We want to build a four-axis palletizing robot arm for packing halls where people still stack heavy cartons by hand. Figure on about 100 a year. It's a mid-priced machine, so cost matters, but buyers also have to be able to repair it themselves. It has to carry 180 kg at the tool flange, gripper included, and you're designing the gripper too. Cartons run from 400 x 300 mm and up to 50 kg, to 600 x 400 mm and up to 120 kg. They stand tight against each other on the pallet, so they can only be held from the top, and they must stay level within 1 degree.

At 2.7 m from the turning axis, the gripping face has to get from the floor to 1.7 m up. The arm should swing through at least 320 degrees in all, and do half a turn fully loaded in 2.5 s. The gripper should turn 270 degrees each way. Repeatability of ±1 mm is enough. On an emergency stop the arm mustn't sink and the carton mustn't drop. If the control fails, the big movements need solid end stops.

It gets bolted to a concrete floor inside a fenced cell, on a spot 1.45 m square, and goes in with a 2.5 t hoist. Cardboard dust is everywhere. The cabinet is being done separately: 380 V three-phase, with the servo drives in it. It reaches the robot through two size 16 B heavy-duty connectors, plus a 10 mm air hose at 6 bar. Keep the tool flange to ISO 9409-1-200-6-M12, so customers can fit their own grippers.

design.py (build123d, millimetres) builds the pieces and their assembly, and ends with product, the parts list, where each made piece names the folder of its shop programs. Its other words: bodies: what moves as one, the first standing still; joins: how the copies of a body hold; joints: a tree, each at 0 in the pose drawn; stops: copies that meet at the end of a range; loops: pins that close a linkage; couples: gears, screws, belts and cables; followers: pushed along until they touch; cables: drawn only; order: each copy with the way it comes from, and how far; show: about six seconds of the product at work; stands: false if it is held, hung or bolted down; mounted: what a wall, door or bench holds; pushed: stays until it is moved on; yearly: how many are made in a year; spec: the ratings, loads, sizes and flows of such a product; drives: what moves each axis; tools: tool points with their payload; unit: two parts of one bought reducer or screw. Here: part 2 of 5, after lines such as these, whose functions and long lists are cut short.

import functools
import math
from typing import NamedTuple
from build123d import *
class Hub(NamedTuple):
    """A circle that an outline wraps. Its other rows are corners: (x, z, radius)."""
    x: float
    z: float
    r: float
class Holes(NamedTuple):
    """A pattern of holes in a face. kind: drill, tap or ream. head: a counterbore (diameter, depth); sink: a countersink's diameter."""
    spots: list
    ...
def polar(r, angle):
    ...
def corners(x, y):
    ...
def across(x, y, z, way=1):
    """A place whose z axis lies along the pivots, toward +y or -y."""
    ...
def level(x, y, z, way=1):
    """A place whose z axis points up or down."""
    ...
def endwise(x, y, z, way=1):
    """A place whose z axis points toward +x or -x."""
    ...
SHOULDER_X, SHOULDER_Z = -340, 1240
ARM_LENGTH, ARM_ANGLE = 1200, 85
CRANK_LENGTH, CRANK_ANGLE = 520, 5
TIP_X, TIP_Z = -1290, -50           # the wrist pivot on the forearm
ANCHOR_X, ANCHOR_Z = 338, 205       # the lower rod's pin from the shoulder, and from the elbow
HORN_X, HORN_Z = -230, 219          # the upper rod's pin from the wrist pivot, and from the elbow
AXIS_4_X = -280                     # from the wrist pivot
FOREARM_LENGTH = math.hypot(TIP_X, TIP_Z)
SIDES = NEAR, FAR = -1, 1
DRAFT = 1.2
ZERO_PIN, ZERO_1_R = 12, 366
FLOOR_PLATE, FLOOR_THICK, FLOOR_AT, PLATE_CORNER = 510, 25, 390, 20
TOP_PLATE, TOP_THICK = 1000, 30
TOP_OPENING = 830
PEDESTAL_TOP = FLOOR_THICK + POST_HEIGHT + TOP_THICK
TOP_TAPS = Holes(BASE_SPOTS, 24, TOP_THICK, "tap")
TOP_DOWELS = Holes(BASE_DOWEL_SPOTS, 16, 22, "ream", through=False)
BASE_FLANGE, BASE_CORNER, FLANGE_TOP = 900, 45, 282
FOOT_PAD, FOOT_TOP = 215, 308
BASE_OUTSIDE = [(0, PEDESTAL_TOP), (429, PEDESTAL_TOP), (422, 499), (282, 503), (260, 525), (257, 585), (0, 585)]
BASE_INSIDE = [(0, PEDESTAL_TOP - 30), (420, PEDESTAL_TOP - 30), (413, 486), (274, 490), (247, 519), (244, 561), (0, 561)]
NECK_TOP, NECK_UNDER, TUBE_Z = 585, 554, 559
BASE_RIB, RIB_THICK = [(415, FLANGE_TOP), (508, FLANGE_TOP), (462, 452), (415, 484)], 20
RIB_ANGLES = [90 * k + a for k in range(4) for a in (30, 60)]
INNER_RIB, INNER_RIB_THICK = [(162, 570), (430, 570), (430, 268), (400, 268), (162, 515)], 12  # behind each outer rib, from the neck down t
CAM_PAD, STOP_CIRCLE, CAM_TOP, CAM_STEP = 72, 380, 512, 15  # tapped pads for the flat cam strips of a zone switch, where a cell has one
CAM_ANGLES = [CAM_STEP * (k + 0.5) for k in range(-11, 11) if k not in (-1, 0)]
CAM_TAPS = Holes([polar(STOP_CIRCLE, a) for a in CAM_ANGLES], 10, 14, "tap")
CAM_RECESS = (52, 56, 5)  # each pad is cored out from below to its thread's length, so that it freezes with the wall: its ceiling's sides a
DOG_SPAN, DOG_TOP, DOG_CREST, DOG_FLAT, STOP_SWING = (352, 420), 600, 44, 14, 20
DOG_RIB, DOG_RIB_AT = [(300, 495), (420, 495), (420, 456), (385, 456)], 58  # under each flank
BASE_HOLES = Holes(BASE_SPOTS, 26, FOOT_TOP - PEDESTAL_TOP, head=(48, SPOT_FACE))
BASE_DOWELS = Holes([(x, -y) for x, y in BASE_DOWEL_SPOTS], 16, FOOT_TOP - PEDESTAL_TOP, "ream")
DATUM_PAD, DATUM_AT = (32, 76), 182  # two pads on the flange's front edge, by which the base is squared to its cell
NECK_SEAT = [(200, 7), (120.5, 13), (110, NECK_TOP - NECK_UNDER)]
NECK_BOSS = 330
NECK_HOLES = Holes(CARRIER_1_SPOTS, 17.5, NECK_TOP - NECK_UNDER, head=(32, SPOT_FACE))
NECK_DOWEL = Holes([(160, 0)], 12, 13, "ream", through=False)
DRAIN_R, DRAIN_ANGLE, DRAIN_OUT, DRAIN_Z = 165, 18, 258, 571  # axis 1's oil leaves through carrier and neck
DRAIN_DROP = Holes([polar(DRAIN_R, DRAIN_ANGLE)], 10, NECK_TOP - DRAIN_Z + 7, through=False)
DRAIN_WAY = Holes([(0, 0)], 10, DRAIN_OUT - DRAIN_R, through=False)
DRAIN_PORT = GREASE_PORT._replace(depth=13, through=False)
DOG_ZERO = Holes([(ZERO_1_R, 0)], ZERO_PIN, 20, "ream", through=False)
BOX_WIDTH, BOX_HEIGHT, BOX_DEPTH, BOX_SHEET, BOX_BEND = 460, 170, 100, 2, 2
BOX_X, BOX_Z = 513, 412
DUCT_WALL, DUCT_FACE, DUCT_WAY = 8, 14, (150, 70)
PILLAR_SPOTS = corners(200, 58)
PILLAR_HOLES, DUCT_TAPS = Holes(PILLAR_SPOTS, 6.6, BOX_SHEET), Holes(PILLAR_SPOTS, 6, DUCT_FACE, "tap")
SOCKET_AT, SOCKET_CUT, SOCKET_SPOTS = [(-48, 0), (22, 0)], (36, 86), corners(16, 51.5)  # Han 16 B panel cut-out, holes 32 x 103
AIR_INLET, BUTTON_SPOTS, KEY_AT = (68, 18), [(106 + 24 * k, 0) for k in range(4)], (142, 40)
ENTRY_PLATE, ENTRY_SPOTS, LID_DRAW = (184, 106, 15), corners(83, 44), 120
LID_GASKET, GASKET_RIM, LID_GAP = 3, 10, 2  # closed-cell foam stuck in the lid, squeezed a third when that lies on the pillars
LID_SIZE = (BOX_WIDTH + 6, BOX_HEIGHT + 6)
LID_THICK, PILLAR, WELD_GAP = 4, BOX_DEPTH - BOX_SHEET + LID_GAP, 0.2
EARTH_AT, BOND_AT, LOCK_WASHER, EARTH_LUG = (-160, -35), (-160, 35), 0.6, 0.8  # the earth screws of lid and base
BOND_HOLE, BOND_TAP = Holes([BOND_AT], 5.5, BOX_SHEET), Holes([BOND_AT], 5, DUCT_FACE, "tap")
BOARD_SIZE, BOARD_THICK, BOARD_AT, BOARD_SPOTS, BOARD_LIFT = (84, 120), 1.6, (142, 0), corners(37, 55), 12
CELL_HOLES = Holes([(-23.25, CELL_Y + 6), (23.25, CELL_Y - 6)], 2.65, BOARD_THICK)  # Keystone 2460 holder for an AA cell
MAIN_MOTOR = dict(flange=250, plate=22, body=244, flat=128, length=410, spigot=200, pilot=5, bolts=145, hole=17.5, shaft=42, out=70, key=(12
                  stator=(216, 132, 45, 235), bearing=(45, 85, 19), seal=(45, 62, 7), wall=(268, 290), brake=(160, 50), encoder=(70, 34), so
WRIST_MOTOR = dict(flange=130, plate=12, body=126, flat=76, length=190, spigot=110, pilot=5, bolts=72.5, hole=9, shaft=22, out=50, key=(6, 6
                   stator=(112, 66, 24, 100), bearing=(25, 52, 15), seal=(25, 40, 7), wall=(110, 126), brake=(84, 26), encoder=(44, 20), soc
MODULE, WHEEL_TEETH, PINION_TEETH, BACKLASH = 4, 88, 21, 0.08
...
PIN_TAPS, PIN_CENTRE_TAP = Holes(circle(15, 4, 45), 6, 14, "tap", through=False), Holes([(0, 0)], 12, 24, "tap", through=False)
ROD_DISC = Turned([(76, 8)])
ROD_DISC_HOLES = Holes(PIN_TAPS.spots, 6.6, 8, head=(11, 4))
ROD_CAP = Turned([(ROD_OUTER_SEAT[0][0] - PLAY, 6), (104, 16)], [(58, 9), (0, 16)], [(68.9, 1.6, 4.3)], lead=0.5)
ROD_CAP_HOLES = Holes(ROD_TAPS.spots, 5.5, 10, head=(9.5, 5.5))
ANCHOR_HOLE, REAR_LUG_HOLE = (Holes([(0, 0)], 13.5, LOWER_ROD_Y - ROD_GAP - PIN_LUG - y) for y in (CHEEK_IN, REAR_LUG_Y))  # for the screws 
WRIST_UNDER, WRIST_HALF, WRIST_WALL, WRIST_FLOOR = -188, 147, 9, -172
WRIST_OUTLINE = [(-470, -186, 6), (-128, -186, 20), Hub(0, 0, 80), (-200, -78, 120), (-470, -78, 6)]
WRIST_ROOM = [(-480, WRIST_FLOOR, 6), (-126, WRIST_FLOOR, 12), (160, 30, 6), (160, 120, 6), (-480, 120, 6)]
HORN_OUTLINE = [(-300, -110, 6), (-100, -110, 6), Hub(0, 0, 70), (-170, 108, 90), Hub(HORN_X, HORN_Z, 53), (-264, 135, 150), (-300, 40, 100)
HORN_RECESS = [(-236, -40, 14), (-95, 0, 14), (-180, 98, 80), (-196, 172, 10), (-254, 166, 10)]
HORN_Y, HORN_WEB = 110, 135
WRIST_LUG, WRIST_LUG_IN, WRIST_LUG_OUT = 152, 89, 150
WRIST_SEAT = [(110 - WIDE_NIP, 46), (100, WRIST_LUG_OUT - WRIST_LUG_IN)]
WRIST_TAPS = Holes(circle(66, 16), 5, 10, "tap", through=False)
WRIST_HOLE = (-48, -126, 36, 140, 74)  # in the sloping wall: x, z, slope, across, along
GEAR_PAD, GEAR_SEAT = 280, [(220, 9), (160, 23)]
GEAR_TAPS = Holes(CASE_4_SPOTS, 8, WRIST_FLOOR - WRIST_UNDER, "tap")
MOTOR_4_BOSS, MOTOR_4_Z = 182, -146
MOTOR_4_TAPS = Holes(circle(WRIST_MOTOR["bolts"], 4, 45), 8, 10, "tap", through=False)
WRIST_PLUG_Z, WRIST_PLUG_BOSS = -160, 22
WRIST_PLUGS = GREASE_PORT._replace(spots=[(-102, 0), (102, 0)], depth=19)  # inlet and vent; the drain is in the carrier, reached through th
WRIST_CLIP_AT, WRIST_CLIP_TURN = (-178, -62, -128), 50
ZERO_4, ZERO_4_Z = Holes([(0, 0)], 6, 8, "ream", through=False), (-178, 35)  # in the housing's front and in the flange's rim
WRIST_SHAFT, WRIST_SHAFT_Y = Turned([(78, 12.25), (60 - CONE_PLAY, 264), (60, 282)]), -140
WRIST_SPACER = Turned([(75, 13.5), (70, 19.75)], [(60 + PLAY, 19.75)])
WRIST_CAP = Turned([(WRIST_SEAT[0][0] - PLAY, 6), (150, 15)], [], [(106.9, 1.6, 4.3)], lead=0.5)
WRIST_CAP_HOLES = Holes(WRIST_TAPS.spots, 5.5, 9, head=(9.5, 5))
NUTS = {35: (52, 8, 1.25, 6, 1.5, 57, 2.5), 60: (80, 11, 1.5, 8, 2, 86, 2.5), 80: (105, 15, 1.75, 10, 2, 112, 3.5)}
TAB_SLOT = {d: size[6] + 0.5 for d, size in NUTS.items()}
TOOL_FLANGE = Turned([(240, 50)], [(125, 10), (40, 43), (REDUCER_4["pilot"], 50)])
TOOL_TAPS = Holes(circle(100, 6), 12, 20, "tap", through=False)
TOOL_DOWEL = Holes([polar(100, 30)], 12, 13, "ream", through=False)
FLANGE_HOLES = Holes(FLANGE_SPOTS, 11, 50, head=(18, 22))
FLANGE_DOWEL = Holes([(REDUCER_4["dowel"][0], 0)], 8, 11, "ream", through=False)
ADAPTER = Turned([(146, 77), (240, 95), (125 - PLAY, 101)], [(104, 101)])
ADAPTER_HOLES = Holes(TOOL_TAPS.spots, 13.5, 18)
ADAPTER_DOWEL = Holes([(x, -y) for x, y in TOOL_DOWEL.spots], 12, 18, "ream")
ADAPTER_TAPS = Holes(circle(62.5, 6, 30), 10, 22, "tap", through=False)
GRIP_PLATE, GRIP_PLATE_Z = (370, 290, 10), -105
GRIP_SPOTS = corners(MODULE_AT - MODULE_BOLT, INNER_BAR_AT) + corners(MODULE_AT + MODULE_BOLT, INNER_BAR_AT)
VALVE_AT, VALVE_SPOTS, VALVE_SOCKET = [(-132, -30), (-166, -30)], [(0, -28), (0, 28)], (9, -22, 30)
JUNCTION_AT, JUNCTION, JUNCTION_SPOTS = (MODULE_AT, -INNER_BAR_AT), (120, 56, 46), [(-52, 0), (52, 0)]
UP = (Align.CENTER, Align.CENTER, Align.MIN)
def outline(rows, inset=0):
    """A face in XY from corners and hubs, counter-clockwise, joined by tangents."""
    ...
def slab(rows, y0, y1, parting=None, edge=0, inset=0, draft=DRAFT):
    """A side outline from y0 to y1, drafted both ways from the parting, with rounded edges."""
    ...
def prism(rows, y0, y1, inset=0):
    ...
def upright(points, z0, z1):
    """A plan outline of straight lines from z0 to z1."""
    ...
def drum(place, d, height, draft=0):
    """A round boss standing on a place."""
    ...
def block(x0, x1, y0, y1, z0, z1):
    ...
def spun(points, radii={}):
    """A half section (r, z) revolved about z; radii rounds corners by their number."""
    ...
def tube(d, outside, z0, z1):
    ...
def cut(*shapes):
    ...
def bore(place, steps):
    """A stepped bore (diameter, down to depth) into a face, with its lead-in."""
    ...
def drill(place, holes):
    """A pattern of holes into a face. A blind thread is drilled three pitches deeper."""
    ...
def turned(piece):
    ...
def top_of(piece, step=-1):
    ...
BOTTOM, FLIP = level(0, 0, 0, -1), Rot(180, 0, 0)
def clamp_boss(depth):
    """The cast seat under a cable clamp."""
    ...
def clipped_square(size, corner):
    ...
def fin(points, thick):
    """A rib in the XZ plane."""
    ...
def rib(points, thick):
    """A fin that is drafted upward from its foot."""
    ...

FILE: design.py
def make_top_plate():
    with BuildPart() as plate:
        with BuildSketch():
            Polygon(*clipped_square(TOP_PLATE, PLATE_CORNER), align=None)
            Circle(TOP_OPENING / 2, mode=Mode.SUBTRACT)
        extrude(amount=TOP_THICK)
        drill(Pos(0, 0, TOP_THICK), TOP_TAPS)
        drill(Pos(0, 0, TOP_THICK), TOP_DOWELS)
    return plate.part


# ================================================================ base
NECK, NECK_INSIDE, DUCT = Pos(0, 0, NECK_TOP), level(0, 0, NECK_UNDER, -1), endwise(BOX_X, 0, BOX_Z)
FOOT, DRAIN_FACE = level(0, 0, PEDESTAL_TOP, -1), Rot(0, 0, DRAIN_ANGLE) * endwise(DRAIN_OUT, 0, DRAIN_Z)
CAM_PLACES = [Rot(0, 0, a) * Pos(STOP_CIRCLE, 0) for a in CAM_ANGLES]


def dog():
    """Its outline runs along the stop circle, and its two ends are drafted."""
    slope, foot = math.radians(STOP_SWING), BASE_OUTSIDE[2][1] - 8
    top = DOG_FLAT / 2 + DOG_CREST * math.tan(math.pi / 4 - slope / 2)
    half, lean = top + (DOG_TOP - foot) * math.tan(slope), (DOG_TOP - foot) * math.tan(math.radians(3))
    with BuildPart() as body:
        with BuildSketch(Plane.YZ) as flanks:
            Polygon((-half, foot), (half, foot), (top, DOG_TOP), (-top, DOG_TOP), align=None)
            fillet(flanks.vertices().group_by(Axis.Y)[-1], DOG_CREST)
        extrude(amount=DOG_SPAN[1])
        add(fin([(DOG_SPAN[0], foot), (DOG_SPAN[1], foot), (DOG_SPAN[1] - 2 * lean, DOG_TOP), (DOG_SPAN[0] + lean, DOG_TOP)], 2 * half), mode=Mode.INTERSECT)
    return body.part


@functools.cache
def base_body():
    with BuildPart() as base:
        add(spun(BASE_OUTSIDE, {2: 8, 3: 25, 4: 25}))
        with BuildSketch(Plane.XY.offset(PEDESTAL_TOP)):
            Polygon(*clipped_square(BASE_FLANGE, BASE_CORNER), align=None)
            with Locations(*[(-BASE_FLANGE / 2, side * DATUM_AT) for side in SIDES]):
                Rectangle(*DATUM_PAD)
        extrude(amount=FLANGE_TOP - PEDESTAL_TOP, taper=DRAFT)
        with BuildSketch(Plane.XY.offset(PEDESTAL_TOP)):
            with Locations(*corners((BASE_FLANGE - FOOT_PAD) / 2, (BASE_FLANGE - FOOT_PAD) / 2)):
                Rectangle(FOOT_PAD, FOOT_PAD)
            Polygon(*clipped_square(BASE_FLANGE, BASE_CORNER), align=None, mode=Mode.INTERSECT)
        extrude(amount=FOOT_TOP - PEDESTAL_TOP, taper=DRAFT)
        add([Rot(0, 0, a) * rib(BASE_RIB, RIB_THICK) for a in RIB_ANGLES])
        with BuildSketch(Plane.XY.offset(CAM_TOP - 16)):
            with Locations(*CAM_PLACES):
                RectangleRounded(CAM_PAD, CAM_PAD + 4, 5)
        extrude(amount=16, taper=5)
        add(dog())
        add(block(330, BOX_X, -BOX_WIDTH / 2, BOX_WIDTH / 2, BOX_Z - BOX_HEIGHT / 2, BOX_Z + BOX_HEIGHT / 2))
    return base.part


@functools.cache
def base_room():
    with BuildPart() as room:
        add(spun(BASE_INSIDE, {2: 10, 3: 25, 4: 25, 5: 10}))
        with BuildSketch(Plane.XY.offset(CAM_TOP - CAM_TAPS.depth)):
            with Locations(*CAM_PLACES):
                RectangleRounded(*CAM_RECESS)
        extrude(amount=-16, taper=-5)
        cut(*[Rot(0, 0, a) * fin(INNER_RIB, INNER_RIB_THICK) for a in RIB_ANGLES], *[Pos(0, side * DOG_RIB_AT) * fin(DOG_RIB, RIB_THICK) for side in SIDES])
        cut(drum(Pos(0, 0, NECK_UNDER), NECK_BOSS, 10), Rot(0, 0, DRAIN_ANGLE) * block(0, DRAIN_OUT, -14, 14, NECK_UNDER, NECK_TOP))
    return room.part


@functools.cache
def duct_room():
    half, high = BOX_WIDTH / 2 - DUCT_WALL, BOX_HEIGHT / 2 - DUCT_WALL
    with BuildPart() as room:
        add(block(330, BOX_X - DUCT_FACE, -half, half, BOX_Z - high, BOX_Z + high))
        cut(drum(Pos(0, 0, PEDESTAL_TOP), 856, 300))
        with BuildSketch(Plane.YZ.offset(395)):
            with Locations((0, BOX_Z)):
                RectangleRounded(*DUCT_WAY, 15)
        extrude(amount=BOX_X - 395 + 10)
    return room.part


def make_base():
    with BuildPart() as base:
        add(base_body())
        cut(base_room(), duct_room())
        bore(NECK, NECK_SEAT)
        drill(NECK_INSIDE, NECK_HOLES)
        drill(NECK, NECK_DOWEL)
        drill(NECK, DRAIN_DROP)
        drill(DRAIN_FACE, DRAIN_WAY)
        drill(DRAIN_FACE, DRAIN_PORT)
        drill(Pos(0, 0, CAM_TOP), CAM_TAPS)
        drill(Pos(0, 0, DOG_TOP), DOG_ZERO)
        drill(Pos(0, 0, FOOT_TOP), BASE_HOLES)
        drill(FOOT, BASE_DOWELS)
        for holes in (DUCT_TAPS, BOND_TAP):
            drill(DUCT, holes)
    return base.part


BOARD_POSTS = [(BOARD_AT[0] + x, BOARD_AT[1] + y) for x, y in BOARD_SPOTS]
STANDOFF_HOLES = Holes(BOARD_POSTS, 4.2, BOX_SHEET, "ream")


def make_connector_box():
    """A tray whose four sides are folded up until they meet; the corners are TIG-welded tight, with their bend reliefs."""
    outer = BOX_BEND + BOX_SHEET
    with BuildPart() as box:
        for plane, width, length in ((Plane.XZ, BOX_WIDTH, BOX_HEIGHT), (Plane.YZ, BOX_HEIGHT, BOX_WIDTH)):
            with BuildSketch(plane):
                with Locations((0, BOX_DEPTH)):
                    RectangleRounded(width, 2 * BOX_DEPTH, outer)
                    RectangleRounded(width - 2 * BOX_SHEET, 2 * (BOX_DEPTH - BOX_SHEET), BOX_BEND, mode=Mode.SUBTRACT)
                    Rectangle(width, BOX_DEPTH, align=(Align.CENTER, Align.MIN), mode=Mode.SUBTRACT)
            extrude(amount=length / 2 - outer, both=True)
            with BuildSketch(plane):
                with Locations(*[(side * (width - BOX_SHEET) / 2, BOX_DEPTH) for side in SIDES]):
                    Rectangle(BOX_SHEET, BOX_DEPTH - outer, align=(Align.CENTER, Align.MAX))
            extrude(amount=length / 2 - BOX_SHEET - WELD_GAP, both=True)
        with BuildSketch():
            RectangleRounded(*DUCT_WAY, 15)
        extrude(amount=BOX_SHEET, mode=Mode.SUBTRACT)
        for holes in (PILLAR_HOLES, STANDOFF_HOLES, BOND_HOLE):
            drill(Pos(0, 0, BOX_SHEET), holes)
    return box.part


SOCKET_SCREWS = [(x + u, y + v) for x, y in SOCKET_AT for u, v in SOCKET_SPOTS]
LID_HOLES = [Holes(PILLAR_SPOTS, 6.6, LID_THICK), Holes([AIR_INLET], 17, LID_THICK), Holes(BUTTON_SPOTS, 12.2, LID_THICK), Holes([KEY_AT], 19.2, LID_THICK),
             Holes(ENTRY_SPOTS, 5.5, LID_THICK), Holes(SOCKET_SCREWS, 4, LID_THICK, "tap"), Holes([EARTH_AT], 5, LID_THICK, "tap")]


def make_box_lid():
    with BuildPart() as lid:
        with BuildSketch():
            RectangleRounded(*LID_SIZE, 4)
            with Locations(*SOCKET_AT):
                RectangleRounded(*SOCKET_CUT, 2, mode=Mode.SUBTRACT)
        extrude(amount=LID_THICK)
        for holes in LID_HOLES:
            drill(Pos(0, 0, LID_THICK), holes)
    return lid.part


def make_lid_gasket():
    with BuildPart() as gasket:
        with BuildSketch():
            RectangleRounded(*LID_SIZE, 4)
            RectangleRounded(*[size - 2 * GASKET_RIM for size in LID_SIZE], 4, mode=Mode.SUBTRACT)
        extrude(amount=LID_GASKET)
    return gasket.part


def make_brake_board():
    with BuildPart() as board:
        Box(*BOARD_SIZE, BOARD_THICK, align=UP)
        drill(Pos(0, 0, BOARD_THICK), Holes(BOARD_SPOTS, 3.2, BOARD_THICK))
        drill(Pos(0, 0, BOARD_THICK), CELL_HOLES)
    return board.part


# ================================================================ axis 1
def make_cable_tube():
    with BuildPart() as piece:
        turned(CABLE_TUBE)
    return piece.part


def gear_outline(teeth):
    """Involute teeth of 20 degrees, the first on +x."""
    pitch = MODULE * teeth / 2
    base, root, tip = pitch * math.cos(math.radians(20)), pitch - 1.25 * MODULE, pitch + MODULE

    def half(r):
        a, p = math.acos(min(base / r, 1)), math.radians(20)
        return math.degrees((math.pi * MODULE - 2 * BACKLASH) / 4 / pitch + math.tan(p) - p - math.tan(a) + a)

    low, blend = max(base, root), 0.45 * MODULE * (base > root)
    flank, toe = half(low), math.degrees(blend / root)
    radii, edges = [low + (tip - low) * f for f in (0, 0.12, 0.3, 0.5, 0.75, 1)], []
    for k in range(teeth):
        a, step = 360 * k / teeth, 360 / teeth
        rise, fall = ([Vector(polar(r, a + s * half(r))) for r in radii] for s in (-1, 1))
        edges += [Edge.make_spline(rise), Edge.make_three_point_arc(rise[-1], polar(tip, a), fall[-1]), Edge.make_spline(fall[::-1]),
                  Edge.make_three_point_arc(polar(root, a + flank + toe), polar(root, a + step / 2), polar(root, a + step - flank - toe))]
        for s in SIDES * (blend > 0):
            foot = [polar(root + blend * u, a + s * (flank + toe * v)) for u, v in ((0, 1), (0.3, 0.3), (1, 0))]
            edges += [Edge.make_three_point_arc(*foot), Edge.make_line(foot[-1], polar(low, a + s * flank))]
    return Face(Wire(edges))


def make_centre_wheel():
    with BuildPart() as wheel:
        extrude(gear_outline(WHEEL_TEETH), WHEEL_THICK, dir=(0, 0, 1))
        bore(Pos(0, 0, WHEEL_THICK), [(WHEEL_BORE, WHEEL_THICK)])
        drill(Pos(0, 0, WHEEL_THICK), WHEEL_HOLES)
        drill(Pos(0, 0, WHEEL_THICK), WHEEL_WINDOWS)
    return wheel.part


KEYWAY = MAIN_MOTOR["shaft"] / 2 + 3.3  # DIN 6885


def make_pinion():
    length, key = PINION.outside[-1][1], MAIN_MOTOR["key"][0]
    with BuildPart() as pinion:
        turned(PINION)
        gaps = Face(Wire.make_circle(PINION.outside[0][0])) - gear_outline(PINION_TEETH)
        extrude(gaps, PINION_FACE, dir=(0, 0, 1), mode=Mode.SUBTRACT)
        cut(block(0, KEYWAY, -key / 2, key / 2, 0, length))
    return pinion.part


def make_pinion_washer():
    with BuildPart() as piece:
        turned(PINION_WASHER)
    return piece.part


STOP_PIN_SIDE, STOP_PIN_HOLE = endwise(STOP_PIN.outside[0][0] / 2, 0, STOP_HOLE_Z), Holes([(0, 0)], STOP_PIVOT[0] + 0.25, STOP_PIN.outside[0][0])


def make_stop_pin():
    with BuildPart() as piece:
        turned(STOP_PIN)
        drill(STOP_PIN_SIDE, STOP_PIN_HOLE)
    return piece.part


def make_star_holder():
    """An eye for the cable star, on a tail that is screwed to the deck."""
    with BuildPart() as holder:
        with BuildSketch():
            add(outline([Hub(0, 0, STAR[0] / 2 + 7), *[Hub(x, y, STAR_BOSS / 2) for x, y in STAR_SPOTS[::-1]]]))
            Circle(STAR[0] / 2, mode=Mode.SUBTRACT)
        extrude(amount=STAR[1])
        drill(Pos(0, 0, STAR[1]), STAR_HOLES)
    return holder.part


def make_motor_pad():
    with BuildPart() as pad:
        with BuildSketch():
            RectangleRounded(MAIN_MOTOR["flange"], MAIN_MOTOR["flange"], 12)
        extrude(amount=PAD_THICK)
        bore(Pos(0, 0, PAD_THICK), PAD_SEAT)
        cut(tube(PAD_RING + 2 - PAD_GROOVE[0], PAD_RING + 2 + PAD_GROOVE[0], 0, PAD_GROOVE[1]))
        for holes in (PAD_HOLES, PAD_DOWELS, PAD_TAPS):
            drill(Pos(0, 0, PAD_THICK), holes)
    return pad.part


# ================================================================ turret
SKIRT = level(0, 0, TURRET_UNDER, -1)
MOTOR_SEAT = Pos(*MOTOR_1, MOTOR_BOSS_TOP)
ANCHOR_FACE = across(ANCHOR.x, LOWER_ROD_Y - ROD_GAP, ANCHOR.z)
ANCHOR_BACK = across(ANCHOR.x, CHEEK_IN, ANCHOR.z, NEAR)
ZERO_2_FACE = Pos(SHOULDER_X, 0, SHOULDER_Z) * Rot(0, -90 - ZERO_2_ANGLE, 0) * across(ZERO_2_R, CHEEK_OUT, 0)
STOP_AXIS, STOP_FACE = endwise(-STOP_CIRCLE, 0, STOP_PIVOT_Z), endwise(-STOP_CIRCLE - STOP_FRONT, 0, STOP_PIVOT_Z, -1)
STOP_SEAT = Holes([(0, 0)], STOP_PIVOT[0], STOP_FRONT + STOP_PIVOT[1] / 2, "ream", through=False)


def on_shoulder(y, side):
    return across(SHOULDER_X, side * y, SHOULDER_Z, side)


def cheek(rows, side):
    """A wall with a rim on its inner side, a seat ring for the reducer and a lifting eye."""
    def spread(a, b):
        return sorted((side * a, side * b))

    with BuildPart() as pocket:
        add(prism(rows, *spread(CHEEK_IN - 1, CHEEK_OUT - CHEEK_WALL), inset=CHEEK_RIM + 5))
        cut(drum(on_shoulder(SEAT_RING_Y, side), 2 * SEAT_RING, 60))
        cut(drum(across(LIFTING_EYE.x, side * 200, LIFTING_EYE.z, side), 2 * LIFTING_EYE.r - 20, 80))
        cut(block(-700, 100, -300, 300, 800, 834), prism(CHEEK_STRUT, -300, 300), prism(CHEEK_HEEL, -300, 300))
        if side == FAR:
            cut(drum(ZERO_2_FACE * FLIP, 2.5 * ZERO_PIN, 80), prism(BACK_STOP_ROOT, 200, 280))
            cut(drum(across(ANCHOR.x, 200, ANCHOR.z), 2 * ANCHOR.r - 14, 80))
            for a, b in BRACKET_RIBS:
                cut(prism([Hub(*a, 8), Hub(*b, 8)], 200, 280))
            cut(drum(across(BRACKET_BOSS.x, 200, BRACKET_BOSS.z), 2 * BRACKET_BOSS.r, 80))
    with BuildPart() as wall:
        add(slab(rows, *spread(0, CHEEK_OUT), 0, edge=8, draft=1))
        cut(block(-800, 300, *spread(-1, CHEEK_IN), 700, 1600), pocket.part)
    return wall.part

def stop_lug(rows, inset=0):
    """A side outline within a plan that narrows upward, is round in front and flares into the skirt."""
    with BuildPart() as lug:
        for z, half in zip((STOP_MOUTH - 1, SKIRT_TOP + 5), STOP_LUG_HALF):
            flare = [(-math.sqrt(TURRET_OUTSIDE[1][0] ** 2 - y ** 2), y, r) for y, r in ((half, STOP_LUG_BLEND), (half + 2 * STOP_LUG_BLEND, 3))]
            side = [(-STOP_CIRCLE - STOP_FRONT - 2, half, STOP_LUG_ROUND), *flare, (-200, flare[1][1], 3)]
            with BuildSketch(Plane.XY.offset(z)):
                add(outline([(x, -y, r) for x, y, r in side] + side[::-1], inset))
        loft(ruled=True)
        add(slab(rows, -150, 150, 0), mode=Mode.INTERSECT)
    return lug.part


def stop_pocket():
    """What the pin sweeps as it swings on its pivot, with a half-round cradle at each end, and room for its head."""
    d, swing = STOP_PIN.outside[0][0], math.radians(STOP_SWING)
    wide = d + 2 * STOP_PLAY
    with BuildPart() as pocket:
        for drop in (8, STOP_PIVOT_Z - STOP_MOUTH + 30):
            with BuildSketch(Plane((-STOP_CIRCLE, 0, STOP_PIVOT_Z - drop))):
                SlotOverall(2 * drop * math.tan(swing) + d / math.cos(swing), wide, rotation=90)
        loft(ruled=True)
        add(drum(STOP_AXIS * Pos(0, 0, -wide / 2), 1.5 * d, wide))
    return pocket.part


@functools.cache
def turret_body():
    with BuildPart() as shelf:
        add(slab(NEAR_CHEEK, -CHEEK_IN, CHEEK_IN, 0, draft=1))
        cut(prism(BETWEEN_CHEEKS, -CHEEK_OUT, CHEEK_OUT) - prism(BACK_STOP_BLOCK, BACK_STOP[1] - BUFFER[0] / 2, CHEEK_OUT))
    with BuildPart() as turret:
        add(spun(TURRET_OUTSIDE, {2: 10, 4: 10}))
        add([shelf.part, cheek(NEAR_CHEEK, NEAR), cheek(FAR_CHEEK, FAR)])
        add(prism(CRANK_STOP_WEDGE, CHEEK_WALL - CHEEK_OUT, CRANK_STOP.position.Y + BUFFER[0] / 2))
        add(drum(across(ANCHOR.x, CHEEK_OUT - 10, ANCHOR.z), PIN_LUG_D, LOWER_ROD_Y - ROD_GAP - CHEEK_OUT + 10, DRAFT))
        add(drum(across(SYNC_EAR.x, -CHEEK_IN, SYNC_EAR.z, NEAR), 2 * SYNC_EAR.r, 40, DRAFT))
        add([slab(SYNC_LUG, -20, 20, 0, edge=3), stop_lug(STOP_LUG), slab(HEEL_BLEND, 3 - CHEEK_OUT, CHEEK_OUT - 3, 0, draft=0)])
        add(drum(Pos(*MOTOR_1, SKIRT_TOP - 11), MOTOR_BOSS, MOTOR_BOSS_TOP - SKIRT_TOP + 11))
        add(drum(CRANK_REST * FLIP, BUFFER[0], CRANK_REST_POST) & drum(Pos(0, 0, SKIRT_TOP), 800, 200))
        add([drum(level(x, y, STAR_Z, -1), STAR_BOSS, 22) for x, y in STAR_SPOTS])
        add(Pos(*DECK_CLAMP_AT) * clamp_boss(18))
        add(drum(Pos(*DECK_VENT.spots[0], DECK_TOP - 5), 34, 8))
    return turret.part


@functools.cache
def turret_room():
    with BuildPart() as room:
        add([spun(TURRET_INSIDE, {3: 6, 4: 6, 7: 6}), stop_lug(STOP_LUG_ROOM, STOP_LUG_WALL)])
        cut(drum(Pos(*MOTOR_1, MOTOR_BOSS_UNDER), MOTOR_BOSS_INSIDE, DECK_TOP - MOTOR_BOSS_UNDER), *[drum(Pos(x, y, TURRET_UNDER), *SKIRT_BOSS) for x, y in SKIRT_TAPS.spots])
        cut(*[Rot(0, 0, 90 * side) * fin(HAUNCH, 600) for side in SIDES])
    return room.part


def turret_openings():
    return [*[drum(across(x, side * 190, z, side), d, 100) for side in (NEAR, FAR) for (x, z), d in ((LIFTING_EYE[:2], LIFTING_HOLE), (CABLE_HOLE_AT, CABLE_HOLE))]]


SYNC_FACE = across(SYNC_EAR.x, -CHEEK_IN - 40, SYNC_EAR.z, NEAR)
VENT_FACE, SKIRT_LEDGE = Pos(0, 0, DECK_TOP + 3), Pos(0, 0, SKIRT_TOP)
SYNC_BORE = Holes([(4, 0)], SYNC_HOLE, 40, "ream")
SYNC_LUG_FACE, ZERO_2_BORE = Pos(0, 0, 770), Holes([(0, 0)], ZERO_PIN, CHEEK_OUT - CHEEK_IN, "ream")


def make_turret():
    with BuildPart() as turret:
        add(turret_body())
        cut(turret_room(), *turret_openings(), stop_pocket())
        bore(SKIRT, SKIRT_SEAT)
        drill(SKIRT, SKIRT_TAPS)
        bore(level(0, 0, CENTRE_BEARING_Z, -1), CENTRE_SEAT)
        drill(STOP_FACE, STOP_SEAT)
        drill(STOP_FACE, PIVOT_PORT)
        bore(MOTOR_SEAT, MOTOR_BOSS_SEAT)
        drill(MOTOR_SEAT, BOSS_TAPS)
        drill(MOTOR_SEAT, BOSS_DOWELS)
        drill(VENT_FACE, DECK_VENT)
        drill(SKIRT_LEDGE, LEDGE_INLET)
        for seat in BUFFER_SEATS:
            drill(seat, BUFFER_TAP)
        drill(Pos(0, 0, STAR_Z), STAR_TAPS)
        drill(Pos(*DECK_CLAMP_AT), BLIND_CLAMP_TAPS)
        for side in (NEAR, FAR):
            bore(on_shoulder(CHEEK_OUT, side), CHEEK_SEAT)
            drill(on_shoulder(RING_FACE_Y, side), CHEEK_TAPS)
        bore(ANCHOR_FACE, [(PIN_SEAT, PIN_LUG)])
        drill(ANCHOR_BACK, ANCHOR_HOLE)
        drill(SYNC_FACE, SYNC_BORE)
        drill(SYNC_LUG_FACE, SYNC_LUG_HOLE)
        drill(ZERO_2_FACE, ZERO_2_BORE)
    return turret.part


@functools.cache
def motor_plate_body():
    with BuildPart() as plate:
        for d, height in PLATE_STEPS:
            with BuildSketch():
                Circle(d / 2)
            extrude(amount=height, taper=2)
            fillet(plate.edges().group_by(Axis.Z)[-1], 4)
        with BuildSketch():
            RectangleRounded(MAIN_MOTOR["flange"] + 4, MAIN_MOTOR["flange"] + 4, 24)
        extrude(amount=MOTOR_Y - PLATE_Y, taper=2)
        for x, y in PLATE_PLUGS.spots:
            extrude(Pos(0, 0, PLATE_STEPS[0][1]) * outline([Hub(0.7 * x, 0.7 * y, PLUG_BOSS / 2), Hub(x, y, PLUG_BOSS / 2)]), PLUG_BOSS_TOP - PLATE_STEPS[0][1], taper=2)
    return plate.part


def make_motor_plate():
    face = Pos(0, 0, MOTOR_Y - PLATE_Y)
    with BuildPart() as plate:
        add(motor_plate_body())
        bore(BOTTOM, PLATE_SEAT)
        bore(face, PLATE_BORE)
        drill(face, PLATE_TAPS)
        drill(Pos(0, 0, PLATE_STEPS[0][1]), PLATE_HOLES)
        drill(Pos(0, 0, PLUG_BOSS_TOP), PLATE_PLUGS)
    return plate.part


# ================================================================ lower arm
ARM_HUB = across(0, CARRIER_Y, 0)
ARM_BEARING = across(0, CRANK_BEARING_Y, 0, NEAR)
HEEL_TURN, ARM_ZERO_FACE = Rot(0, ARM_STOP_ANGLE, 0), Rot(0, -ZERO_2_ANGLE, 0) * across(ZERO_2_R, ARM_HEEL_TIP_Y, 0)
ARM_LUG_FACE = across(0, -ARM_LUGS[0][1], 0, NEAR)
CLAMP_SEAT = across(CLAMP_AT[0], CLAMP_Y + CLAMP[2], CLAMP_AT[1], NEAR)
CLAMP_TAPS = Holes(CLAMP_SPOTS, 6, 12, "tap")


def arm_shell(inset, edge):
    """The side outline between two faces that taper toward the elbow."""
    slope = (ARM_ROOT_HALF - ARM_TOP_HALF) / ARM_LENGTH
    with BuildPart() as shell:
        add(slab(ARM_OUTLINE, -130, 130, 0, inset=inset))
        for side in (NEAR, FAR):
            split(bisect_by=Plane((0, side * (ARM_ROOT_HALF - inset), 0), z_dir=(slope, side, 0)), keep=Keep.BOTTOM)
        fillet([e for f in shell.faces() if abs(f.normal_at().Y) > 0.9 for e in f.edges()], edge)
    return shell.part


def hub_bead(half):
    return [drum(across(HUB_BEAD.x, 0, HUB_BEAD.z, side), 2 * HUB_BEAD.r, half, DRAFT) for side in SIDES]


@functools.cache
def arm_body():
    with BuildPart() as arm:
        add(arm_shell(0, ARM_EDGE))
        cut(prism(ARM_POCKET, -140, ARM_POCKET_Y))
        add([slab(rows, -half, half, 0, draft=1) for rows, half in ARM_LUGS])
        add(hub_bead(HUB_BEAD_HALF))
        add(drum(across(0, 100, 0), HUB_FACE + 4, CARRIER_Y - 100, 2))
        add([HEEL_TURN * prism(ARM_HEEL, *ARM_HEEL_Y), HEEL_TURN * slab(ARM_HEEL_TIP, ARM_HEEL_Y[1], ARM_HEEL_TIP_Y)])
        add(drum(across(0, -80, 0, NEAR), 224, -CRANK_BEARING_Y - 80, 2))
        add([drum(across(ARM_LENGTH, 0, 0, side), ARM_BOSS + 4, ARM_BOSS_Y, DRAFT) for side in (NEAR, FAR)])
    return arm.part


@functools.cache
def arm_room():
    """The hollow with its windows and cable ways; a bridge across it carries the cable clamp."""
    half = ARM_CABLE_WAY / 2
    with BuildPart() as room:
        add(arm_shell(ARM_WALL, 6))
        cut(prism(ARM_POCKET, -140, ARM_POCKET_Y + ARM_WALL, inset=-ARM_WALL))
        add(drum(across(0, 90, 0), HUB_FACE - 36, CARRIER_Y - HUB_THICK - 90))
        cut(drum(across(0, -88, 0, NEAR), 222, 30))
        add(prism(ARM_WINDOW, -125, 125))
        add(prism([(-240, -150, 8), (-90, -215, 8), (-60, -100, 8), (-130, 100, 8), (-240, 130, 8)], -half, half))
        add(prism(ELBOW_WAY, -half, half))
        cut(drum(across(ARM_LENGTH, -100, 0), ARM_BOSS, 200), drum(across(ELBOW_BEAD.x, -100, ELBOW_BEAD.z), 2 * ELBOW_BEAD.r, 200), *hub_bead(ARM_ROOT_HALF))
        cut(block(CLAMP_AT[0] - 16, CLAMP_AT[0] + 16, CLAMP_Y + CLAMP[2], CLAMP_Y + CLAMP[2] + 12, -120, 200))
        add([drum(across(0, -130, 0), ARM_BEARING_HOLE, 60), drum(across(0, 120, 0), ARM_HUB_HOLE, 50)])
    return room.part


def arm_relief():
    """The elbow's bore is cast clear between its two lands."""
    return drum(across(ARM_LENGTH, ARM_BORE[0][1] - ARM_BOSS_Y, 0), ARM_BORE[0][0] + 6, 2 * (ARM_BOSS_Y - ARM_BORE[0][1]))


def make_lower_arm():
    with BuildPart() as arm:
        add(arm_body())
        cut(arm_room(), arm_relief())
        bore(ARM_HUB, HUB_SEAT)
        drill(ARM_HUB, HUB_TAPS)
        drill(ARM_HUB, HUB_DOWEL)
        bore(ARM_BEARING, ARM_BEARING_SEAT)
        for side in (NEAR, FAR):
            bore(across(ARM_LENGTH, side * ARM_BOSS_Y, 0, side), ARM_BORE)
        drill(ARM_LUG_FACE, ARM_LUG_HOLES)
        drill(CLAMP_SEAT, CLAMP_TAPS)
        drill(ARM_ZERO_FACE, ARM_ZERO)
    return arm.part


def make_cable_clamp():
    with BuildPart() as clamp:
        Box(*CLAMP, align=UP)
        for y, d in CLAMP_WAYS:
            with Locations((0, y)):
                Box(CLAMP[0], d, d - CLAMP_SQUEEZE, align=UP, mode=Mode.SUBTRACT)
        drill(Pos(0, 0, CLAMP[2]), CLAMP_HOLES)
    return clamp.part


# ================================================================ crank and push link
CRANK_HUB, CRANK_BOSS_FACE = across(0, -CARRIER_Y, 0, NEAR), across(0, -162, 0, NEAR)


def fork_face(y):
    return across(CRANK_LENGTH, y - FORK_NEAR, 0, NEAR)


def fork_slot(x, y):
    """The room for a push link's eye, with a pad on the far lug for its spacer."""
    with BuildPart() as slot:
        add(block(x, CRANK_LENGTH + 130, y - FORK_GAP, y + FORK_GAP, -140, 160))
        cut(drum(across(CRANK_LENGTH, y + FORK_PAD, 0), FORK_PAD_D, 5))
    return slot.part


def fork_bores(y):
    bore(fork_face(y), [(FORK_BORE, FORK_NEAR - FORK_GAP + 1)])
    bore(across(CRANK_LENGTH, y + FORK_PAD, 0, NEAR), [(FORK_FAR_BORE, FORK_FAR - FORK_PAD + 1)])
    drill(fork_face(y), FORK_TAPS)


def crank_heel():
    with BuildPart() as heel:
        add(CRANK_HEEL_AT * slab(CRANK_HEEL, *CRANK_HEEL_Y, CRANK_PARTING))
        cut(drum(across(0, CRANK_HEEL_ROOT_Y, 0, NEAR), CRANK_HEEL_ROOT, 40, -10))
    return heel.part


@functools.cache
def crank_body():
    with BuildPart() as crank:
        add(slab(CRANK_OUTLINE, -170, 0, CRANK_PARTING))
        extrude(Pos(0, 0, -200) * outline(CRANK_PLAN), 400, mode=Mode.INTERSECT)
        fillet([e for f in crank.faces() if f.normal_at().Y < -0.5 for e in f.edges() if abs(e.tangent_at(0.5).Z) < 0.99 or e.geom_type != GeomType.LINE], 5)
        add(slab([Hub(0, 0, HUB_FACE / 2 + 1), Hub(30, -5, HUB_FACE / 2 - 5)], -CARRIER_Y, CRANK_INNER, CRANK_PARTING))
        add(crank_heel())
        add([drum(across(0, CRANK_INNER, 0), d, y - CRANK_INNER) for d, y in CRANK_STUB])
        add(drum(across(CRANK_BOSS.x, -150, CRANK_BOSS.z, NEAR), 2 * CRANK_BOSS.r, 12, 10))
        add(drum(across(CRANK_LENGTH, -126, 0, NEAR), 152, FORK_NEAR - LOWER_EYE_Y - 126))
    return crank.part


CRANK_TAPS = HUB_TAPS._replace(depth=CARRIER_Y + CRANK_INNER)


def crank_slot():
    return fork_slot(CRANK_SLOT_X, LOWER_EYE_Y) + prism(CRANK_RELIEF, LOWER_EYE_Y - FORK_GAP, LOWER_EYE_Y + FORK_GAP)


def make_crank():
    with BuildPart() as crank:
        add(crank_body())
        cut(crank_slot(), drum(CRANK_HUB * Pos(0, 0, -80), CRANK_BORE, 80))
        bore(CRANK_HUB, HUB_SEAT)
        drill(CRANK_HUB, CRANK_TAPS)
        drill(CRANK_HUB, HUB_DOWEL)
        drill(CRANK_BOSS_FACE, CRANK_ZERO)
        fork_bores(LOWER_EYE_Y)
    return crank.part


EYES = [(0, LOWER_EYE_Y), (ARM_LENGTH, UPPER_EYE_Y)]
LINK_WEB = across(0, UPPER_EYE_Y - LINK_HOLES.depth, 0, NEAR)
NIPPLE_FACES = [endwise(x + side * NIPPLE_R, y, 0, side) for (x, y), side in zip(EYES, SIDES)]


@functools.cache
def link_body():
    """A bowed bar that steps sideways along a slanted line, with a recess in each half."""
    run = LINK_JOGGLE_RUN * math.cos(math.radians(LINK_JOGGLE_SLANT))
    line = [(-900, LOWER_EYE_Y), (0, LOWER_EYE_Y), (run, UPPER_EYE_Y), (900, UPPER_EYE_Y)]
    band = upright([(x, y - LINK_HALF) for x, y in line] + [(x - 14 * (abs(x) < 100), y + LINK_HALF) for x, y in line[::-1]], -900, 900)
    with BuildPart() as link:
        add(slab(LINK_OUTLINE, -110, -10, LINK_PARTING))
        add(Pos(LINK_JOGGLE, 0, 0) * Rot(0, -LINK_JOGGLE_SLANT, 0) * band, mode=Mode.INTERSECT)
        fillet([e for e in link.edges() if abs(e.tangent_at(0.5).Y) < 0.05 and abs(abs(e.center().Y - (LOWER_EYE_Y if e.center().X < 680 else UPPER_EYE_Y)) - LINK_HALF) < 0.1
                and abs(abs(e.tangent_at(0.5).X) - abs(e.tangent_at(0.5).Z)) < 0.01], 25)
        for x, y in EYES:
            add([drum(across(x, LINK_PARTING, 0, side), 138, EYE_HALF + side * (y - LINK_PARTING), DRAFT) for side in (NEAR, FAR)])
        with BuildSketch(Plane((sum(LINK_SCOOP) / 2, LOWER_EYE_Y - LINK_HALF, 0))) as scoop:
            half = (LINK_SCOOP[1] - LINK_SCOOP[0]) / 2
            Polygon(*[(u * (half - v * LINK_SCOOP_RAMP), v * LINK_SCOOP_DEPTH) for u, v in corners(1, 1)], align=None)
            fillet(scoop.vertices().group_by(Axis.Y)[-1], 80)
        extrude(amount=150, both=True, mode=Mode.SUBTRACT)
        cut(slab(LINK_LOWER_POCKET, LOWER_EYE_Y - LINK_HALF - 1, -70, LOWER_EYE_Y - LINK_HALF - 1, edge=8, draft=6))
        cut(slab(LINK_UPPER_POCKET, UPPER_EYE_Y - LINK_HALF - 1, -59, UPPER_EYE_Y - LINK_HALF - 1, edge=5, draft=6))
        cut(slab(LINK_UPPER_POCKET, -45, UPPER_EYE_Y + LINK_HALF + 1, UPPER_EYE_Y + LINK_HALF + 1, edge=5, draft=6))
    return link.part


def make_push_link():
    with BuildPart() as link:
        add(link_body())
        for x, y in EYES:
            for side in (NEAR, FAR):
                bore(across(x, y + side * EYE_HALF, 0, side), EYE_SEAT)
        drill(LINK_WEB, LINK_HOLES)
        for face in NIPPLE_FACES:
            drill(face, NIPPLE_PORT)
            drill(face, NIPPLE_WAY)
    return link.part


def make_link_pin():
    with BuildPart() as piece:
        turned(LINK_PIN)
        drill(top_of(LINK_PIN), LINK_PIN_TAPS)
    return piece.part


def make_link_ring():
    with BuildPart() as piece:
        turned(LINK_RING)
    return piece.part


def make_link_disc():
    with BuildPart() as disc:
        turned(LINK_DISC)
        drill(top_of(LINK_DISC), LINK_DISC_HOLES)
    return disc.part


def make_link_spacer():
    with BuildPart() as piece:
        turned(LINK_SPACER)
    return piece.part


def make_link_cap():
    with BuildPart() as cap:
        turned(LINK_CAP)
        drill(top_of(LINK_CAP), LINK_CAP_HOLES)
    return cap.part


# ================================================================ forearm and elbow
ROOF_CLAMP, TIP_CLIP = level(*ROOF_CLAMP_AT, -1), Pos(TIP_X, 0, TIP_Z + TIP_CLIP_Z)
WINDOW_FACE = across(WINDOW_PLATE_AT[0], FOREARM_PLAN[0][1], WINDOW_PLATE_AT[1], NEAR) * Rot(0, 0, WINDOW_SLOPE)


def forearm_shell(rows, inset):
    """Side outline, plan and the hump's two slopes, cut to what they share."""
    half, height, slope = FOREARM_ROOF
    with BuildPart() as shell:
        extrude(Pos(0, 0, -300) * outline(FOREARM_PLAN, inset), 590)
        for side in (NEAR, FAR):
            normal = Vector(0, side * math.cos(math.radians(slope)), math.sin(math.radians(slope)))
            split(bisect_by=Plane(Vector(0, side * half, height) - normal * inset, z_dir=normal), keep=Keep.BOTTOM)
        slopes = [f for f in shell.faces() if 0.1 < f.normal_at().Z < 0.9]
        fillet([e for f in slopes for e in f.edges() if e.center().Z < 289 and abs(e.center().X) < 600 or 200 < e.center().Z < 260 and e.length > 500], 12 - inset / 2)
        add(slab(rows, -160, 160, 0, inset=inset, draft=1), mode=Mode.INTERSECT)
    return shell.part


def rim_edges(shape):
    """The edges between a link's drafted rim and its side faces."""
    rim = [e for f in shape.faces() if 0.01 < abs(f.normal_at().Y) < 0.03 for e in f.edges()]
    return [e for e in rim if sum(e.is_same(other) for other in rim) == 1]


@functools.cache
def forearm_body():
    with BuildPart() as arm:
        add(forearm_shell(FOREARM_OUTLINE, 0))
        fillet(rim_edges(arm.part), FOREARM_EDGE)
        add(STOP_PAD_SEATS[0] * slab([(x, z + WEDGE_DEPTH / 2, 3) for x, z in corners(STOP_PAD[0] / 2 + 4, WEDGE_DEPTH / 2)], -70, 70, 0, draft=0))
        for side in (NEAR, FAR):
            add(drum(across(0, side * 140, 0, side), LUG_BOSS + 4, LUG_OUT - 140))
            add(drum(across(TIP_X, side * 76, TIP_Z, side), TIP_BOSS, TIP_HALF - 76))
        add(drum(across(CRANK_LENGTH, -94, 0, NEAR), 144, FORK_NEAR - UPPER_EYE_Y - 94))
    return arm.part


@functools.cache
def forearm_room():
    """The hollow, open below from the elbow to the tail, with the windows and the cable way at the tip."""
    with BuildPart() as room:
        add(forearm_shell(FOREARM_OPEN, FOREARM_WALL))
        add([block(-130, 0, -LUG_IN, LUG_IN, -200, 110), block(-130, -90, -133, 133, -200, -15)])
        add(drum(Pos(-150, 0, 30), 110, 70))
        for side in (NEAR, FAR):
            cut(drum(across(0, side * LUG_IN, 0, side), LUG_BOSS, 60))
        cut(drum(across(CRANK_LENGTH, -110, 0), 146, 130))
        add(fork_slot(CRANK_LENGTH - 100, UPPER_EYE_Y))
        add([prism(rows, -100, 100) for rows in FOREARM_WINDOWS])
        add(block(TIP_X - 90, TIP_X + 70, -36, 36, TIP_Z - 10, TIP_Z + 110))
        cut(drum(across(TIP_X, -90, TIP_Z), TIP_BOSS, 180), TIP_CLIP * block(-10, 10, -50, 50, -10, 0))
        cut(STOP_PAD_SEATS[1] * block(-STOP_PAD[0] / 2, STOP_PAD[0] / 2, -LUG_OUT, LUG_OUT, 0, BRIDGE), ROOF_CLAMP * clamp_boss(40))
    return room.part


def tip_relief():
    return drum(across(TIP_X, TIP_BORE[0][1] - TIP_HALF, TIP_Z), TIP_BORE[0][0] + 6, 2 * (TIP_HALF - TIP_BORE[0][1]))

def make_forearm():
    with BuildPart() as arm:
        add(forearm_body())
        cut(forearm_room(), tip_relief())
        for side in (NEAR, FAR):
            bore(across(0, side * LUG_OUT, 0, side), ELBOW_SEAT)
            drill(across(0, side * LUG_OUT, 0, side), ELBOW_TAPS)
            bore(across(TIP_X, side * TIP_HALF, TIP_Z, side), TIP_BORE)
        fork_bores(UPPER_EYE_Y)
        drill(WINDOW_FACE, WINDOW_TAPS)
        for seat in STOP_PAD_SEATS:
            drill(seat * FLIP, STOP_PAD_TAPS)
        drill(ROOF_CLAMP, BLIND_CLAMP_TAPS)
        drill(TIP_CLIP, CLIP_TAP)
    return arm.part


def tab_slot(piece):
    """The slot for a tab washer, along the thread at a shaft's end."""
    d, length = piece.outside[-1]
    with BuildSketch(Plane.YZ.offset(d / 2 - TAB_SLOT[d])) as slot:
        with Locations((0, length)):
            SlotOverall(2 * (length - piece.outside[-2][1] + NUTS[d][3] / 2), NUTS[d][3], rotation=90)
    extrude(slot.sketch, TAB_SLOT[d] + 1, mode=Mode.SUBTRACT)


def make_elbow_shaft():
    with BuildPart() as shaft:
        turned(ELBOW_SHAFT)
        tab_slot(ELBOW_SHAFT)
        drill(BOTTOM, SPANNER_HOLE)
    return shaft.part


def make_elbow_spacer():
    with BuildPart() as piece:
        turned(ELBOW_SPACER)
    return piece.part


def make_elbow_sleeve():
    with BuildPart() as piece:
        turned(ELBOW_SLEEVE)
    return piece.part


def make_elbow_ring():
    with BuildPart() as ring:
        turned(ELBOW_RING)
        drill(top_of(ELBOW_RING), ELBOW_RING_HOLES)
    return ring.part


WINDOW_HOLES = [Holes(WINDOW_SPOTS, 4.5, WINDOW_PLATE[2]), Holes(WINDOW_WAYS, 20, WINDOW_PLATE[2]),
                Holes([(x + u, y) for x, y in (TOOL_SOCKET_AT, COUPLING_AT) for u in (-52, 52)], 4, WINDOW_PLATE[2], "tap")]


def make_window_plate():
    with BuildPart() as plate:
        with BuildSketch():
            RectangleRounded(*WINDOW_PLATE[:2], 6)
        extrude(amount=WINDOW_PLATE[2])
        for holes in WINDOW_HOLES:
            drill(Pos(0, 0, WINDOW_PLATE[2]), holes)
    return plate.part


# ================================================================ triangle and levelling rods
FRONT_LUG_Y = UPPER_ROD_Y + ROD_EYE_WIDTH + ROD_GAP
# Each lug's face toward its rod, and its back.
FRONT_LUG, FRONT_LUG_BACK = across(HORN_X, FRONT_LUG_Y, HORN_Z, NEAR), across(HORN_X, FRONT_LUG_Y + PIN_LUG, HORN_Z)
REAR_LUG, REAR_LUG_BACK = across(ANCHOR_X, LOWER_ROD_Y - ROD_GAP, ANCHOR_Z), across(ANCHOR_X, REAR_LUG_Y, ANCHOR_Z, NEAR)


def boss(x, z, d, y0, y1, parting):
    add([drum(across(x, parting, z, side), d, abs(y - parting), DRAFT) for side, y in ((NEAR, y0), (FAR, y1))])


@functools.cache
def triangle_body():
    with BuildPart() as link:
        add(slab(TRIANGLE_OUTLINE, *TRIANGLE_Y, TRIANGLE_PARTING, edge=4))
        for *ends, y in TRIANGLE_RIBS:
            add(slab([Hub(*polar(r, ANCHOR_ANGLE), TRIANGLE_RIB_THICK / 2) for r in ends], TRIANGLE_PARTING, y, edge=4))
        boss(0, 0, TRIANGLE_NECK, *TRIANGLE_HUB_Y, TRIANGLE_PARTING)
        boss(0, 0, TRIANGLE_HUB, TRIANGLE_NECK_Y, TRIANGLE_HUB_Y[1], TRIANGLE_PARTING)
        boss(HORN_X, HORN_Z, PIN_LUG_D + 6, FRONT_LUG_Y, FRONT_LUG_Y + PIN_LUG, TRIANGLE_PARTING)
        boss(ANCHOR_X, ANCHOR_Z, PIN_LUG_D + 6, REAR_LUG_Y, LOWER_ROD_Y - ROD_GAP, TRIANGLE_PARTING)
    return link.part


def make_triangle():
    with BuildPart() as link:
        add(triangle_body())
        bore(across(0, TRIANGLE_HUB_Y[0], 0, NEAR), TRIANGLE_INNER_SEAT)
        bore(across(0, TRIANGLE_HUB_Y[1], 0), TRIANGLE_OUTER_SEAT)
        drill(across(0, TRIANGLE_HUB_Y[1], 0), TRIANGLE_TAPS)
        bore(FRONT_LUG, [(PIN_SEAT, PIN_LUG - 2)])
        bore(FRONT_LUG_BACK, [(PIN_SEAT, 2)])
        bore(REAR_LUG, [(PIN_SEAT, PIN_LUG)])
        drill(REAR_LUG_BACK, REAR_LUG_HOLE)
    return link.part


def make_triangle_spacer():
    with BuildPart() as piece:
        turned(TRIANGLE_SPACER)
    return piece.part


def make_triangle_cap():
    with BuildPart() as cap:
        turned(TRIANGLE_CAP)
        drill(top_of(TRIANGLE_CAP), TRIANGLE_CAP_HOLES)
    return cap.part


def rod_body(rows, recess, length, bow, collar, half):
    """A bar with recessed faces, a collar at its middle and an eye at each end; y = 0 is its middle plane."""
    with BuildPart() as rod:
        add(slab(rows, -half, half, 0, edge=5))
        floor = ROD_RECESS_DEPTH - half
        pockets = [slab(recess, side * (half + 1), y, edge=5, draft=5) for side, y in zip(SIDES, (floor, max(floor + ROD_WEB, 0)))]
        cut(*pockets, *[mirror(p, Plane.YZ.offset(length / 2), mode=Mode.PRIVATE) for p in pockets])
        lip = (collar + COLLAR_LIP[1]) / 2 - 4
        for (wide, high), z, y in (((COLLAR_WIDTH, collar), 0, half + 6), (COLLAR_LIP, lip, half + 8), (COLLAR_LIP, -lip, half + 8)):
            add(slab([(length / 2 + u, bow + z + v, 4) for u, v in corners(wide / 2, high / 2)], -y, y, 0))
        for x in (0, length):
            boss(x, 0, ROD_EYE, -ROD_EYE_WIDTH / 2, ROD_EYE_WIDTH / 2, 0)
    return rod.part


LOWER_ROD = (LOWER_ROD_OUTLINE, LOWER_ROD_RECESS, ARM_LENGTH, ROD_BOW, LOWER_COLLAR, LOWER_ROD_HALF)
UPPER_ROD = (UPPER_ROD_OUTLINE, UPPER_ROD_RECESS, FOREARM_LENGTH, 0, UPPER_COLLAR, UPPER_ROD_HALF)
LOWER_ROD_EYES = [(0, FAR), (ARM_LENGTH, FAR)]  # where, and the side of its cap
UPPER_ROD_EYES = [(0, FAR), (FOREARM_LENGTH, NEAR)]


def rod_bores(eyes):
    for x, side in eyes:
        bore(across(x, -side * ROD_EYE_WIDTH / 2, 0, -side), ROD_INNER_SEAT)
        bore(across(x, side * ROD_EYE_WIDTH / 2, 0, side), ROD_OUTER_SEAT)
        drill(across(x, side * ROD_EYE_WIDTH / 2, 0, side), ROD_TAPS)


def make_lower_rod():
    with BuildPart() as rod:
        add(rod_body(*LOWER_ROD))
        rod_bores(LOWER_ROD_EYES)
    return rod.part


def make_upper_rod():
    with BuildPart() as rod:
        add(rod_body(*UPPER_ROD))
        rod_bores(UPPER_ROD_EYES)
    return rod.part


def make_rod_pin():
    with BuildPart() as pin:
        turned(ROD_PIN)
        tab_slot(ROD_PIN)
        drill(BOTTOM, PIN_TAPS)
        drill(BOTTOM, PIN_CENTRE_TAP)
    return pin.part


def make_rod_spacer():
    with BuildPart() as piece:
        turned(ROD_SPACER)
    return piece.part


def make_rod_disc():
    with BuildPart() as disc:
        turned(ROD_DISC)
        drill(top_of(ROD_DISC), ROD_DISC_HOLES)
    return disc.part


def make_rod_cap():
    with BuildPart() as cap:
        turned(ROD_CAP)
        drill(top_of(ROD_CAP), ROD_CAP_HOLES)
    return cap.part


# ================================================================ wrist
GEAR_FACE = level(AXIS_4_X, 0, WRIST_UNDER, -1)
MOTOR_4_SEAT = Pos(AXIS_4_X, 0, MOTOR_4_Z)
MOTOR_4_BORE = [(WRIST_MOTOR["spigot"], 20)]
HORN_FACE_Y = UPPER_ROD_Y - ROD_GAP
WRIST_PLUG_FACE, WRIST_CLIP = Pos(AXIS_4_X, 0, WRIST_PLUG_Z), Pos(*WRIST_CLIP_AT) * Rot(0, 0, WRIST_CLIP_TURN)
WRIST_ZERO, FLANGE_ZERO = endwise(AXIS_4_X - WRIST_HALF, 0, ZERO_4_Z[0], -1), across(0, TOOL_FLANGE.outside[0][0] / 2, ZERO_4_Z[1])


def wrist_plan(inset):
    return Pos(0, 0, -300) * outline([Hub(AXIS_4_X, 0, WRIST_HALF), (200, -WRIST_HALF, 20), (200, WRIST_HALF, 20)], inset)


def horn_recess():
    return slab(HORN_RECESS, HORN_Y - 1, HORN_WEB, HORN_Y - 1, edge=6, draft=5)


@functools.cache
def wrist_tub():
    with BuildPart() as tub:
        add(slab(WRIST_OUTLINE, -160, 160, 0, draft=1))
        extrude(wrist_plan(0), 600, mode=Mode.INTERSECT)
        fillet(rim_edges(tub.part), 4)
        add(drum(Pos(AXIS_4_X, 0, WRIST_UNDER), GEAR_PAD, 10))
        add([drum(across(0, side * 140, 0, side), WRIST_LUG, WRIST_LUG_OUT - 140) for side in (NEAR, FAR)])
    return tub.part


@functools.cache
def wrist_room():
    x, z, slope, wide, long = WRIST_HOLE
    with BuildPart() as room:
        add(prism(WRIST_ROOM, -160, 160))
        extrude(wrist_plan(WRIST_WALL), 600, mode=Mode.INTERSECT)
        add([drum(across(0, -WRIST_LUG_IN, 0), 184, 2 * WRIST_LUG_IN), Rot(0, -slope, 0) * block(-56, 100, -WRIST_LUG_IN, WRIST_LUG_IN, -100, 0), block(20, 120, -WRIST_LUG_IN, WRIST_LUG_IN, -90, 50)])
        add(block(45, 120, WRIST_WALL - WRIST_HALF, WRIST_HALF - WRIST_WALL, -90, 50))
        cut(*[drum(across(0, side * WRIST_LUG_IN, 0, side), WRIST_LUG, 70) for side in (NEAR, FAR)])
        cut(drum(level(AXIS_4_X, 0, MOTOR_4_Z, -1), MOTOR_4_BOSS, 40))
        cut(*[drum(WRIST_PLUG_FACE * Pos(*spot) * FLIP, WRIST_PLUG_BOSS, 20) for spot in WRIST_PLUGS.spots], drum(WRIST_CLIP * FLIP, 16, 50))
        with BuildSketch(Plane(Pos(x, 0, z) * Rot(0, -slope, 0))):
            SlotOverall(wide, long, rotation=90)
        extrude(amount=18, both=True)
    return room.part


@functools.cache
def wrist_casting():
    with BuildPart() as wrist:
        add(wrist_tub())
        cut(wrist_room())
        add(slab(HORN_OUTLINE, HORN_Y, WRIST_HALF - 2, edge=5, draft=2))
        add(drum(across(HORN_X, 140, HORN_Z), PIN_LUG_D, HORN_FACE_Y - 140, 2))
        cut(horn_recess())
    return wrist.part


def make_wrist_housing():
    with BuildPart() as wrist:
        add(wrist_casting())
        for side in (NEAR, FAR):
            bore(across(0, side * WRIST_LUG_OUT, 0, side), WRIST_SEAT)
            drill(across(0, side * WRIST_LUG_OUT, 0, side), WRIST_TAPS)
        bore(across(HORN_X, HORN_FACE_Y, HORN_Z), [(PIN_SEAT, PIN_LUG)])
        bore(GEAR_FACE, GEAR_SEAT)
        drill(GEAR_FACE, GEAR_TAPS)
        bore(MOTOR_4_SEAT, MOTOR_4_BORE)
        drill(MOTOR_4_SEAT, MOTOR_4_TAPS)
        drill(WRIST_PLUG_FACE, WRIST_PLUGS)
        drill(WRIST_CLIP, CLIP_TAP)
        drill(WRIST_ZERO, ZERO_4)
    return wrist.part


def make_wrist_shaft():
    with BuildPart() as shaft:
        turned(WRIST_SHAFT)
        tab_slot(WRIST_SHAFT)
    return shaft.part


def make_wrist_spacer():
    with BuildPart() as piece:
        turned(WRIST_SPACER)
    return piece.part


def make_wrist_cap():
    with BuildPart() as cap:
        turned(WRIST_CAP)
        drill(top_of(WRIST_CAP), WRIST_CAP_HOLES)
    return cap.part


def make_tool_flange():
    with BuildPart() as flange:
        turned(TOOL_FLANGE)
        for holes in (TOOL_TAPS, TOOL_DOWEL, FLANGE_HOLES):
            drill(BOTTOM, holes)
        drill(top_of(TOOL_FLANGE), FLANGE_DOWEL)
        drill(FLANGE_ZERO, ZERO_4)
    return flange.part


# ================================================================ gripper
def make_gripper_adapter():
    with BuildPart() as adapter:
        turned(ADAPTER)
        drill(top_of(ADAPTER, 1), ADAPTER_HOLES)
        drill(top_of(ADAPTER, 1), ADAPTER_DOWEL)
        drill(BOTTOM, ADAPTER_TAPS)
    return adapter.part


VALVE_SCREWS = [(x + u, y + v) for x, y in VALVE_AT for u, v in VALVE_SPOTS]
JUNCTION_SCREWS = [(JUNCTION_AT[0] + u, JUNCTION_AT[1] + v) for u, v in JUNCTION_SPOTS]
GRIP_HOLES = [Holes(ADAPTER_TAPS.spots, 11, GRIP_PLATE[2]), Holes([(0, 0)], 90, GRIP_PLATE[2]), Holes(GRIP_SPOTS, 8, GRIP_PLATE[2], "tap"),
              Holes(VALVE_SCREWS + JUNCTION_SCREWS, 4, GRIP_PLATE[2], "tap")]


def make_gripper_plate():
    with BuildPart() as plate:
        with BuildSketch():
            RectangleRounded(*GRIP_PLATE[:2], 8)
        extrude(amount=GRIP_PLATE[2])
        for holes in GRIP_HOLES:
            drill(Pos(0, 0, GRIP_PLATE[2]), holes)
    return plate.part
